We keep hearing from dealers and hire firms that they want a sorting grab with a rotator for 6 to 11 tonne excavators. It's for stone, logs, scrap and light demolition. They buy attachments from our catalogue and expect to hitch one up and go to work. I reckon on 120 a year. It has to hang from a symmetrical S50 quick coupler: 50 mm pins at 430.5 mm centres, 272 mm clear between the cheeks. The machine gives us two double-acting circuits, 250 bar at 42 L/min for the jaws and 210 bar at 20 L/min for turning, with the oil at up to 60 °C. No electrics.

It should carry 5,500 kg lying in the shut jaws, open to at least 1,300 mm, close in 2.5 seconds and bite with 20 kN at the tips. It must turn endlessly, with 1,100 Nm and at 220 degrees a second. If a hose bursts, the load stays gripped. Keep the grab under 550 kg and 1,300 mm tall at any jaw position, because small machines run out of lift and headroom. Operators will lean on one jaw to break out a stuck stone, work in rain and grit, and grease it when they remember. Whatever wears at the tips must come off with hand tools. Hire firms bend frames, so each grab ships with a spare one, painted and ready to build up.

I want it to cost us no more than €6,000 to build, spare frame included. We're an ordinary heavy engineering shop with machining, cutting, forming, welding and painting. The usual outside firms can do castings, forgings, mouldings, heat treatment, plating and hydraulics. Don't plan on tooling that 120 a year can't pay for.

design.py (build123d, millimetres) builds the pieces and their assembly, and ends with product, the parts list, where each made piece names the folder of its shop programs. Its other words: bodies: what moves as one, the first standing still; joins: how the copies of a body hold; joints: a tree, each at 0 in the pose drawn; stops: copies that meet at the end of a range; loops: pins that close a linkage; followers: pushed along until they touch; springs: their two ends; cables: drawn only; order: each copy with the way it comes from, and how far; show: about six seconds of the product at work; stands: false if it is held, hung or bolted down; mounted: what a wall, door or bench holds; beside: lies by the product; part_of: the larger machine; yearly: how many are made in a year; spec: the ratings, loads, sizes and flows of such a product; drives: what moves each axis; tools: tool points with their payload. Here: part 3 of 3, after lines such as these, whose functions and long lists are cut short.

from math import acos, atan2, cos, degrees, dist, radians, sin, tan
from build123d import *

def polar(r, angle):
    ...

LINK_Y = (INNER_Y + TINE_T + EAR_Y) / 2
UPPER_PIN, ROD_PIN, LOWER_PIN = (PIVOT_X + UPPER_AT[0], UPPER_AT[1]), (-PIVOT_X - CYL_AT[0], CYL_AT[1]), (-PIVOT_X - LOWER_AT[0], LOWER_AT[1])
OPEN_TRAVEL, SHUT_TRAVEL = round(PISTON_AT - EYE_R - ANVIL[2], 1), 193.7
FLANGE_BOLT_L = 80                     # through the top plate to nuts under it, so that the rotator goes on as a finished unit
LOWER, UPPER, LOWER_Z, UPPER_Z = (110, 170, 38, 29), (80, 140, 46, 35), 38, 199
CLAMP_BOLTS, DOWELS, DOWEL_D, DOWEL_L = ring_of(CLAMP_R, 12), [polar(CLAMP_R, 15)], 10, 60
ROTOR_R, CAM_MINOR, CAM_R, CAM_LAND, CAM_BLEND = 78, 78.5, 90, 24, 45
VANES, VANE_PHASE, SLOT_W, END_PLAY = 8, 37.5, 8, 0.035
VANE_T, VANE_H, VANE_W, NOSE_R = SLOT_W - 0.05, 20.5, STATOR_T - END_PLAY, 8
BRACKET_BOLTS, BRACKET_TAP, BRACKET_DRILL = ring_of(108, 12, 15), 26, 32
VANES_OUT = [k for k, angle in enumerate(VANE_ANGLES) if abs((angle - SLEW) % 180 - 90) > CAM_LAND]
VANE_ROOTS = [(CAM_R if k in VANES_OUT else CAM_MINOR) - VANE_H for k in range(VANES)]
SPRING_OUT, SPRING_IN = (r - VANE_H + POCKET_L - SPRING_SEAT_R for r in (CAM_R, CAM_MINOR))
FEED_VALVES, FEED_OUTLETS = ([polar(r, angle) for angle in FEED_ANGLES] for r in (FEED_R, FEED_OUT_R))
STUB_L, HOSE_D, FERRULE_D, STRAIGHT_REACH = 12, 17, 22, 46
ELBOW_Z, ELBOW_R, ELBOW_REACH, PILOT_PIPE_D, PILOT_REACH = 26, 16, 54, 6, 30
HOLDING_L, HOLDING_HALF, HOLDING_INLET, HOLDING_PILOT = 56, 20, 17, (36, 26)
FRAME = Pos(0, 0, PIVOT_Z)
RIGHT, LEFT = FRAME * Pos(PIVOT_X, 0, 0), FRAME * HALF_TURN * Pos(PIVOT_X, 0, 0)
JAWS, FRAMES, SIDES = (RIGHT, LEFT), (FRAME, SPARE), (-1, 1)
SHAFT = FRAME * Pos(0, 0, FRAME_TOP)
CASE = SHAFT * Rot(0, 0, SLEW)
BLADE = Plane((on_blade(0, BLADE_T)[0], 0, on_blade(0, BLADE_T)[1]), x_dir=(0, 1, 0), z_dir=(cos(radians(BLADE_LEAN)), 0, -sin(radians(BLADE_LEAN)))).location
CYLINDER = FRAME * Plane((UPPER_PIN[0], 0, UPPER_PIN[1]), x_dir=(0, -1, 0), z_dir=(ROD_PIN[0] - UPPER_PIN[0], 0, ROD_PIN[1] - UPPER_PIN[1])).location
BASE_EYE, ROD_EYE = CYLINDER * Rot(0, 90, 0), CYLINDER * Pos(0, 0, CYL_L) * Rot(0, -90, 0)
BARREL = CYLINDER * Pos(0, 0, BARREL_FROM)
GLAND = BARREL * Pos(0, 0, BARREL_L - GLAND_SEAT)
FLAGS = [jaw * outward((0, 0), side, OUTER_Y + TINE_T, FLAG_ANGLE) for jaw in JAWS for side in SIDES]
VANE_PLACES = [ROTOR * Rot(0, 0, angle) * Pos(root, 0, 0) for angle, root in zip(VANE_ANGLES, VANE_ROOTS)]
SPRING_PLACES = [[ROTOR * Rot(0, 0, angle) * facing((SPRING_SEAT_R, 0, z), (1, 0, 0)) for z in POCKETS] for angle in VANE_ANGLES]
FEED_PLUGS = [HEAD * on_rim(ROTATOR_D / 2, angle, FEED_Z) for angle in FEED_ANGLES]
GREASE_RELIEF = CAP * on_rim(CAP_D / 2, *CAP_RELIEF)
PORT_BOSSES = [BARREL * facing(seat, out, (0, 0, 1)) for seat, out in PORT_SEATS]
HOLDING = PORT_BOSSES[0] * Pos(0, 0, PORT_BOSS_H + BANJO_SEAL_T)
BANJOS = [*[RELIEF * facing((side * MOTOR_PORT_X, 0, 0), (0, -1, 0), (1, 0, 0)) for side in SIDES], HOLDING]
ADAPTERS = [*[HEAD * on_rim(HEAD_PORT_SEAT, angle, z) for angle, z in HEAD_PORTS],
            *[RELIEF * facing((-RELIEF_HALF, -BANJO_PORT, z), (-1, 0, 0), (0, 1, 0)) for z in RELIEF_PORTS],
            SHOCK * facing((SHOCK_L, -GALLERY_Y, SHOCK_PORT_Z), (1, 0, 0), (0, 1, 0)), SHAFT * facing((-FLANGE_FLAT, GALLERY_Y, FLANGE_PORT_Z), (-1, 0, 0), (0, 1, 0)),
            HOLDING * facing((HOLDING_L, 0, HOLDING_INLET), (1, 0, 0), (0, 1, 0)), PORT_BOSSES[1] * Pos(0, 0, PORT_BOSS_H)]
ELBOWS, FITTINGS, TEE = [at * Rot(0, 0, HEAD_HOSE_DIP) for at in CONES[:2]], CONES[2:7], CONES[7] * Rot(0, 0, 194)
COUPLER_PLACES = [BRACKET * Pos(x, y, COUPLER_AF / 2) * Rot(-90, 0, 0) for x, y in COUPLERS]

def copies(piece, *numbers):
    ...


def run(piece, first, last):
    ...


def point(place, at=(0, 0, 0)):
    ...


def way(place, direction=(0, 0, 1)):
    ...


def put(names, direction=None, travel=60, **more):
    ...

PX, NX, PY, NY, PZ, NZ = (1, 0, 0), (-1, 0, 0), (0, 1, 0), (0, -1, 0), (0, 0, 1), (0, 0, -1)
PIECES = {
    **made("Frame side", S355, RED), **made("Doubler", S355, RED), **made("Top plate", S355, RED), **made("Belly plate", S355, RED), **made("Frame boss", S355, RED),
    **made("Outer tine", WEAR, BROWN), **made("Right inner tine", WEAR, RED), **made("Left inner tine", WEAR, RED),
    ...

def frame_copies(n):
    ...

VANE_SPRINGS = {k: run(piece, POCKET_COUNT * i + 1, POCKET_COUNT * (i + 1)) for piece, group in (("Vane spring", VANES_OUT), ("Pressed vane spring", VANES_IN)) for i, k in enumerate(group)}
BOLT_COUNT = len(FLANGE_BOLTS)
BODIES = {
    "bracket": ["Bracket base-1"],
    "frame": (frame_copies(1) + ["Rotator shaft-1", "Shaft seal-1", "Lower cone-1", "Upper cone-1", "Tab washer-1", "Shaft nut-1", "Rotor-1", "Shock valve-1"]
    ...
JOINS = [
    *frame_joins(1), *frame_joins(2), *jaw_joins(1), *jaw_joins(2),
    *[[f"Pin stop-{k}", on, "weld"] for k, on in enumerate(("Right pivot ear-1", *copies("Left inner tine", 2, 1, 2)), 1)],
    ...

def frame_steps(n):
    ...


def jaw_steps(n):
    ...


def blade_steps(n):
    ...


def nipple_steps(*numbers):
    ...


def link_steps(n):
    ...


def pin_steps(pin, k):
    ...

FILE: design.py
def main_pin_steps(k):
    out = way(FLAGS[k - 1])
    return [put(f"Shim-{k}", PZ, 110), {"group": f"main pin {k}", "steps": [put(f"Main pin-{k}"), put(f"Pin flag-{k}", out), *nipple_steps(k)]},
            put(f"@main pin {k}", out, 140), put(f"Flag washer-{k}", out), put(f"Flag bolt-{k}", out)]


def vane_steps(k):
    out = way(VANE_PLACES[k], PX)
    return [put(VANE_SPRINGS[k], out), put(f"Vane-{k + 1}", out)]


def port_steps(*numbers):
    """An adapter is screwed in; its hose end is offered up, and only the nut turns."""
    ends = [*run("Hose elbow", 1, 2), *run("Hose fitting", 1, 5), "Hose tee-1"]
    return [put(f"Port adapter-{k}", way(ADAPTERS[k - 1]), 20) for k in numbers] + [put(ends[k - 1], way(ADAPTERS[k - 1]), 15) for k in numbers]

def banjo_steps(valve, *numbers):
    out = way(BANJOS[numbers[0] - 1])
    return [put([f"Banjo seal-{2 * k - 1}" for k in numbers], out, 15), put(valve, out, 15),
            put([f"Banjo seal-{2 * k}" for k in numbers], out, 15), put(copies("Banjo bolt", *numbers), out, 65)]


OUT_OF_BASE, OUT_OF_GLAND = way(CYLINDER, NZ), way(CYLINDER)
ORDER = [
    {"group": "frame", "steps": frame_steps(1)},
    {"group": "shaft", "steps": [put("Rotator shaft-1"), put(run("Gallery plug", 1, 2), NZ), put("Shaft seal-1", in_place="opened"), put("Lower cone-1", PZ, 230)]},
    {"group": "housing", "steps": [put("Bearing housing-1"), put("Dowel-1", PZ), put("Lower cup-1", NZ), put("Motor seal-1", in_place="opened"), put("Face O-ring-1", PZ), *nipple_steps(13)]},
    {"group": "rotor", "steps": [put("Rotor-1"), *[step for k in range(VANES) for step in vane_steps(k)]]},
    {"group": "head", "steps": [put("Rotator head-1"), put("Upper cup-1", PZ), put(run("Swivel seal", 1, 3), in_place="opened"), put("Face O-ring-2", NZ), put(run("Feed valve", 1, len(FEED_VALVES)), NZ),
                                *[put(f"Feed plug-{k}", way(at), 20) for k, at in enumerate(FEED_PLUGS, 1)], *port_steps(1, 2)]},
    # The rotator is built on the press's anvil, which bears under its flange. The flange's bolts go in first, and the housing keeps them captive.
    {"group": "rotator", "steps": [
        put("@shaft"), put(run("Flange washer", 1, BOLT_COUNT), PZ), put(run("Flange bolt", 1, BOLT_COUNT), PZ, FLANGE_BOLT_L + 15),
        # A band clamp round their upper halves holds the vanes flush with the rotor, inside the lands, until they have entered the track.
        put("@housing", PZ, 240), put("Stator ring-1", PZ, 170), put("@rotor", PZ, 170), put("@head", PZ, 130), put(run("Clamp screw", 1, len(CLAMP_BOLTS)), PZ, 160),
        # The nut stands clear above the head, where a hook spanner sets the bearings and a drift bends the washer's tab.
        put("Upper cone-1", PZ, 80), put("Tab washer-1", PZ), put("Shaft nut-1", PZ), put("Rotator cap-1", PZ), put(run("Cap screw", 1, 4), PZ),
        *nipple_steps(14), put("Grease relief-1", way(GREASE_RELIEF), 20)]},
    # Its nuts are driven from inside the empty frame, while a spanner holds each head.
    put("@frame"), put("@rotator", PZ, 80), put(run("Flange washer", BOLT_COUNT + 1, 2 * BOLT_COUNT), NZ, 40), put(run("Flange nut", 1, BOLT_COUNT), NZ, 40),
    {"group": "front link", "steps": link_steps(1)}, {"group": "rear link", "steps": link_steps(2)},
    {"group": "gland", "steps": [put("Gland-1"), put(["Rod seal-1", "Wiper-1", "Back-up ring-1", "Gland O-ring-1"], in_place="opened")]},
    {"group": "piston", "steps": [put("Piston-1"), put(["Piston seal-1", *run("Guide ring", 1, 2)], in_place="opened"), put("Piston O-ring-1", OUT_OF_GLAND)]},
    {"group": "rod eye", "steps": [put("Rod eye-1"), put("Eye bush-3", way(ROD_EYE, NZ)), put("Eye bush-4", way(ROD_EYE)), *nipple_steps(11, 12)]},
    {"group": "rod", "steps": [put("Piston rod-1"), put("@gland", OUT_OF_BASE, 320), put("@piston", OUT_OF_BASE, 70), put("Piston nut-1", OUT_OF_BASE),
                               put("@rod eye", OUT_OF_GLAND), put("Set screw-1", way(ROD_EYE, PY), 30)]},
    {"group": "cylinder", "steps": [put("Barrel-1"), put("Cylinder base-1", OUT_OF_BASE), put("Cylinder eye-1", OUT_OF_BASE), *[put(f"Port boss-{k}", way(at)) for k, at in enumerate(PORT_BOSSES, 1)],
                                    put("Eye bush-1", way(BASE_EYE, NZ)), put("Eye bush-2", way(BASE_EYE)), *nipple_steps(9, 10), put("@rod", OUT_OF_GLAND, 330), *port_steps(8)]},
    {"group": "right jaw", "steps": [*jaw_steps(1), put("@front link", NX, 120), put("@rear link", NX, 120), put("@cylinder", NX, 120), *pin_steps("Long pin-1", 1)]},
    put("@right jaw", path=[[40, 0, 40], [760, 0, 0]]), *main_pin_steps(1), *main_pin_steps(2),
    {"group": "left jaw", "steps": jaw_steps(2)},
    put("@left jaw", NX, 250), *main_pin_steps(3), *main_pin_steps(4), *pin_steps("Cylinder pin-1", 2), *pin_steps("Link pin-1", 3), *pin_steps("Link pin-2", 4),
    *blade_steps(1), *blade_steps(2),
    {"group": "holding valve", "steps": [put("Holding valve-1"), *port_steps(7)]}, *banjo_steps("@holding valve", 3),
    {"group": "shock valve", "steps": [put("Shock valve-1"), put(run("Valve O-ring", 1, 2), NX)]},
    put("@shock valve", PX), put(run("Valve washer", 1, 2), PX), put(run("Valve screw", 1, 2), PX, 110), *port_steps(5, 6),
    {"group": "relief valve", "steps": [put("Relief valve-1"), *port_steps(3, 4)]}, *banjo_steps("@relief valve", 1, 2),
    {"group": "bracket", "steps": [put("Bracket base-1"), put(run("Bracket cheek", 1, 2), PZ), put(run("Coupler pin", 1, 2), way(CASE, PX), 360)]},
    put("@bracket", PZ), put(run("Bracket washer", 1, len(BRACKET_BOLTS)), PZ), put(run("Bracket bolt", 1, len(BRACKET_BOLTS)), PZ), put(run("Quick coupler", 1, 4), way(CASE, PY), 160),
    {"group": "spare frame", "steps": frame_steps(2)}, put("@spare frame", PZ, 400),
]


def line_end(body, place, at, out, leaving):
    """Where a hose or pipe leaves or enters a fitting, and its direction there."""
    return [body, point(place, at), [v if leaving else -v for v in way(place, out)]]


def along(body, points, place=FRAME):
    """All points but the first and the last, each with the direction from the one before it to the one after it."""
    return [[body, point(place, here), way(place, (Vector(after) - Vector(before)).normalized())] for before, here, after in zip(points, points[1:], points[2:])]


STRAIGHT, BENT = ((0, 0, STRAIGHT_REACH), PZ), ((ELBOW_REACH, 0, ELBOW_Z), PX)
WRAP = [(-190, -197, 314), (-248, -171, 308), (-297, -125, 314), (-332, -60, 339), (-347, 20, 385), (-336, 110, 428), (-302, 203, 458), (-252, 280, 472), (-185, 328, 474)]
WRAP_LINE, WRAP_D, WRAP_TURNS, BUNDLE = Spline(*WRAP), 44, 22, 8.7
RIGHT_HOSE = [(278, -12, 257), (348, -6, 254), (412, -14, 232), (445, -53, 187), (426, -102, 143), (367, -127, 125), (297, -126, 127), (227, -119, 131),
              (158, -114, 127), (90, -114, 111), (22, -114, 94), (-47, -114, 83)]
LEFT_HOSE = [(-190, 12, 229), (-253, 20, 232), (-316, 20, 234), (-366, -18, 227), (-378, -77, 215), (-346, -131, 203), (-288, -150, 193), (-226, -135, 180),
             (-170, -105, 160), (-117, -71, 141), (-64, -37, 136), (-5, -10, 138), (58, 0, 144)]
PILOT_PIPE = [(40, 94, 58), (60, 92, 80), (65, 67, 160), (68, 58, 250), (84, 62, 295), (107, 52, 310), (114, 29, 305)]   # beside the barrel


def beside_wrap(share, out, up):
    """A point beside the wrap's middle line, at that share of its length."""
    ahead = WRAP_LINE % share
    side = Vector(0, 0, 1).cross(ahead).normalized()
    return tuple(WRAP_LINE @ share + side * out + ahead.cross(side) * up)


def in_wrap(out, up):
    """The way of one of the four hoses inside the spiral wrap."""
    return [["bracket", point(FRAME, beside_wrap(k / 8, out * BUNDLE, up * BUNDLE)), way(FRAME, WRAP_LINE % (k / 8))] for k in range(9)]


# Supply: two double-acting circuits of the carrier, at the four couplers; its valves and lockout lever stop both. There are no electrics.
#   Rotation, 210 bar and 20 L/min: two hoses to the relief valve, its banjo bolts and the stator's two channels.
#   Jaws, 250 bar and 42 L/min: two hoses to the head, the swivel, the shaft's galleries and the shock valve between them. The left hose
#   leads to the holding valve on the cylinder's cap end (closes); the right one to its rod end and the valve's pilot pipe (opens).
# Hoses are 3/8 inch compact spiral hose to ISO 18752, 350 bar, which may be bent to a radius of 65; those that flex lie at 90 or more.
HOSE = {"d": HOSE_D, "finish": "black rubber"}
CABLES = [
    *[{**HOSE, "through": [line_end("bracket", start, *kind, True), *in_wrap(*lane), line_end("bracket", COUPLER_PLACES[c], *STRAIGHT, False)]}
      for start, kind, lane, c in ((ELBOWS[0], BENT, (-1, 1), 1), (ELBOWS[1], BENT, (1, 1), 3), (FITTINGS[0], STRAIGHT, (1, -1), 2), (FITTINGS[1], STRAIGHT, (-1, -1), 0))],
    {"d": WRAP_D, "finish": "#b9b09c plastic", "through": in_wrap(0, 0)},
    {"d": 4, "finish": "#3a362e plastic", "through": along("bracket", [beside_wrap(k / (4 * WRAP_TURNS), *polar(WRAP_D / 2 - 1, 90 * k)) for k in range(4 * WRAP_TURNS + 1)])},
    {**HOSE, "through": [line_end("frame", FITTINGS[2], *STRAIGHT, True), *along("frame", RIGHT_HOSE[:8]), *along("barrel", RIGHT_HOSE[8:]), line_end("barrel", TEE, *BENT, False)]},
    {**HOSE, "through": [line_end("frame", FITTINGS[3], *STRAIGHT, True), *along("frame", LEFT_HOSE[:9]), *along("barrel", LEFT_HOSE[9:]), line_end("barrel", FITTINGS[4], *STRAIGHT, False)]},
    {"d": PILOT_PIPE_D, "finish": "zinc steel", "through": [line_end("barrel", HOLDING, (HOLDING_PILOT[0], HOLDING_HALF + PILOT_REACH - 10, HOLDING_PILOT[1]), PY, True),
                                                           *along("barrel", PILOT_PIPE, BARREL), line_end("barrel", TEE, (0, PILOT_REACH, ELBOW_Z), PY, False)]},
]

product = {
    "name": "Excavator sorting grab with rotator",
    "yearly": 120,
    "pieces": PIECES,
    "bodies": BODIES,
    "joins": JOINS,
    "joints": [
        {"name": "rotator", "type": "hinge", "on": "bracket", "moves": "frame", "at": point(SHAFT, (0, 0, LOWER_Z + LOWER[2] / 2)), "axis": PZ},
        {"name": "right jaw", "type": "hinge", "on": "frame", "moves": "right jaw", "at": point(RIGHT), "axis": PY},
        {"name": "left jaw", "type": "hinge", "on": "frame", "moves": "left jaw", "at": point(LEFT), "axis": NY},
        {"name": "base eye", "type": "hinge", "on": "right jaw", "moves": "barrel", "at": point(BASE_EYE), "axis": PY},
        {"name": "grip", "type": "slide", "on": "barrel", "moves": "rod", "at": point(GLAND), "axis": OUT_OF_GLAND, "range": [-OPEN_TRAVEL, SHUT_TRAVEL]},
        *[{"name": link, "type": "hinge", "on": "right jaw", "moves": link, "at": point(FRAME, (UPPER_PIN[0], side * LINK_Y, UPPER_PIN[1])), "axis": PY}
          for link, side in (("front link", -1), ("rear link", 1))],
        *[{"name": f"vane {k + 1}", "type": "slide", "on": "frame", "moves": f"vane {k + 1}", "at": point(at, (VANE_H / 2, 0, VANE_W / 2)), "axis": way(at, PX),
           "range": [CAM_MINOR - VANE_H - root - 0.1, CAM_R - VANE_H - root + 0.1]} for k, (at, root) in enumerate(zip(VANE_PLACES, VANE_ROOTS))],
    ],
    "loops": [
        {"between": ["rod", "left jaw"], "at": point(ROD_EYE), "axis": PY},
        *[{"between": [link, "left jaw"], "at": point(FRAME, (LOWER_PIN[0], side * LINK_Y, LOWER_PIN[1])), "axis": PY} for link, side in (("front link", -1), ("rear link", 1))],
    ],
    "stops": [{"joint": "grip", "at": -OPEN_TRAVEL, "between": ["Piston-1", "Cylinder base-1"]}, {"joint": "grip", "at": SHUT_TRAVEL, "between": ["Blade-1", "Blade-2"]}],
    "followers": [{"joint": f"vane {k + 1}", "between": [f"Vane-{k + 1}", "Stator ring-1"], "toward": 1} for k in range(VANES)],
    "springs": [{"copy": name, "from": ["frame", point(at)], "to": [f"vane {k + 1}", point(at, (0, 0, SPRING_OUT if k in VANES_OUT else SPRING_IN))]}
                for k in range(VANES) for name, at in zip(VANE_SPRINGS[k], SPRING_PLACES[k])],
    # Motor: 430 cm3 a turn at 210 bar, of which the loaded vanes and the seals leave 77 % as torque; its relief valve allows no higher peak.
    # Cylinder: 90 mm bore at 250 bar; shut in by the holding valve it bears 178 kN.
    "drives": [{"joint": "rotator", "by": ["Stator ring-1", "Rotor-1"], "rated": 1100, "peak": 1100, "speed": 220},
               {"joint": "grip", "by": ["Barrel-1", "Piston rod-1"], "rated": 152000, "peak": 159000, "speed": 110}],
    "tools": [{"on": "Belly plate-1", "at": point(FRAME, (0, 0, -300)), "payload_kg": 5500}],
    "cables": CABLES,
    "order": ORDER,
    "show": [{"move": {"grip": -OPEN_TRAVEL}, "seconds": 0.6}, {"move": {"grip": SHUT_TRAVEL}, "seconds": 2.2}, {"move": {"rotator": 180}, "seconds": 1.6},
             {"move": {"grip": 0}, "seconds": 1.8}, {"move": {"rotator": 360}, "seconds": 1.4}],
    "stands": False,
    "mounted": run("Coupler pin", 1, 2),
    "part_of": "excavator",
    "beside": frame_copies(2),
    "spec": {
        "grams": 485000,
        # Each blade bears half of the rated load, at the arm that it has when the jaws are shut.
        "loads": [{"in": "Barrel-1", "bar": 250}, {"in": "Stator ring-1", "bar": 210}, {"joint": "rotator", "newton_metres": 1100},
                  *[{"on": f"Blade-{n}", "newtons": 27000, "way": way(jaw * BLADE), "at": point(jaw * BLADE, (0, 22, 0))} for n, jaw in enumerate(JAWS, 1)]],
        # Each jaw gives 7.2 kNm or more through its swing, and 20 kN at the shut edges.
        "work": [{"drive": "grip", "by": "fluid", "out": "right jaw", "travel": 87, "newtons": 2 * 7200000, "rated": 159000}],
        "flows": [{"of": "oil", "bar": 250, "bore": 6, "in": point(ADAPTERS[k], (0, 0, -STUB_L - 3)), "out": point(ADAPTERS[k + 4], (0, 0, -STUB_L - 10))} for k in (0, 1)],
    },
}
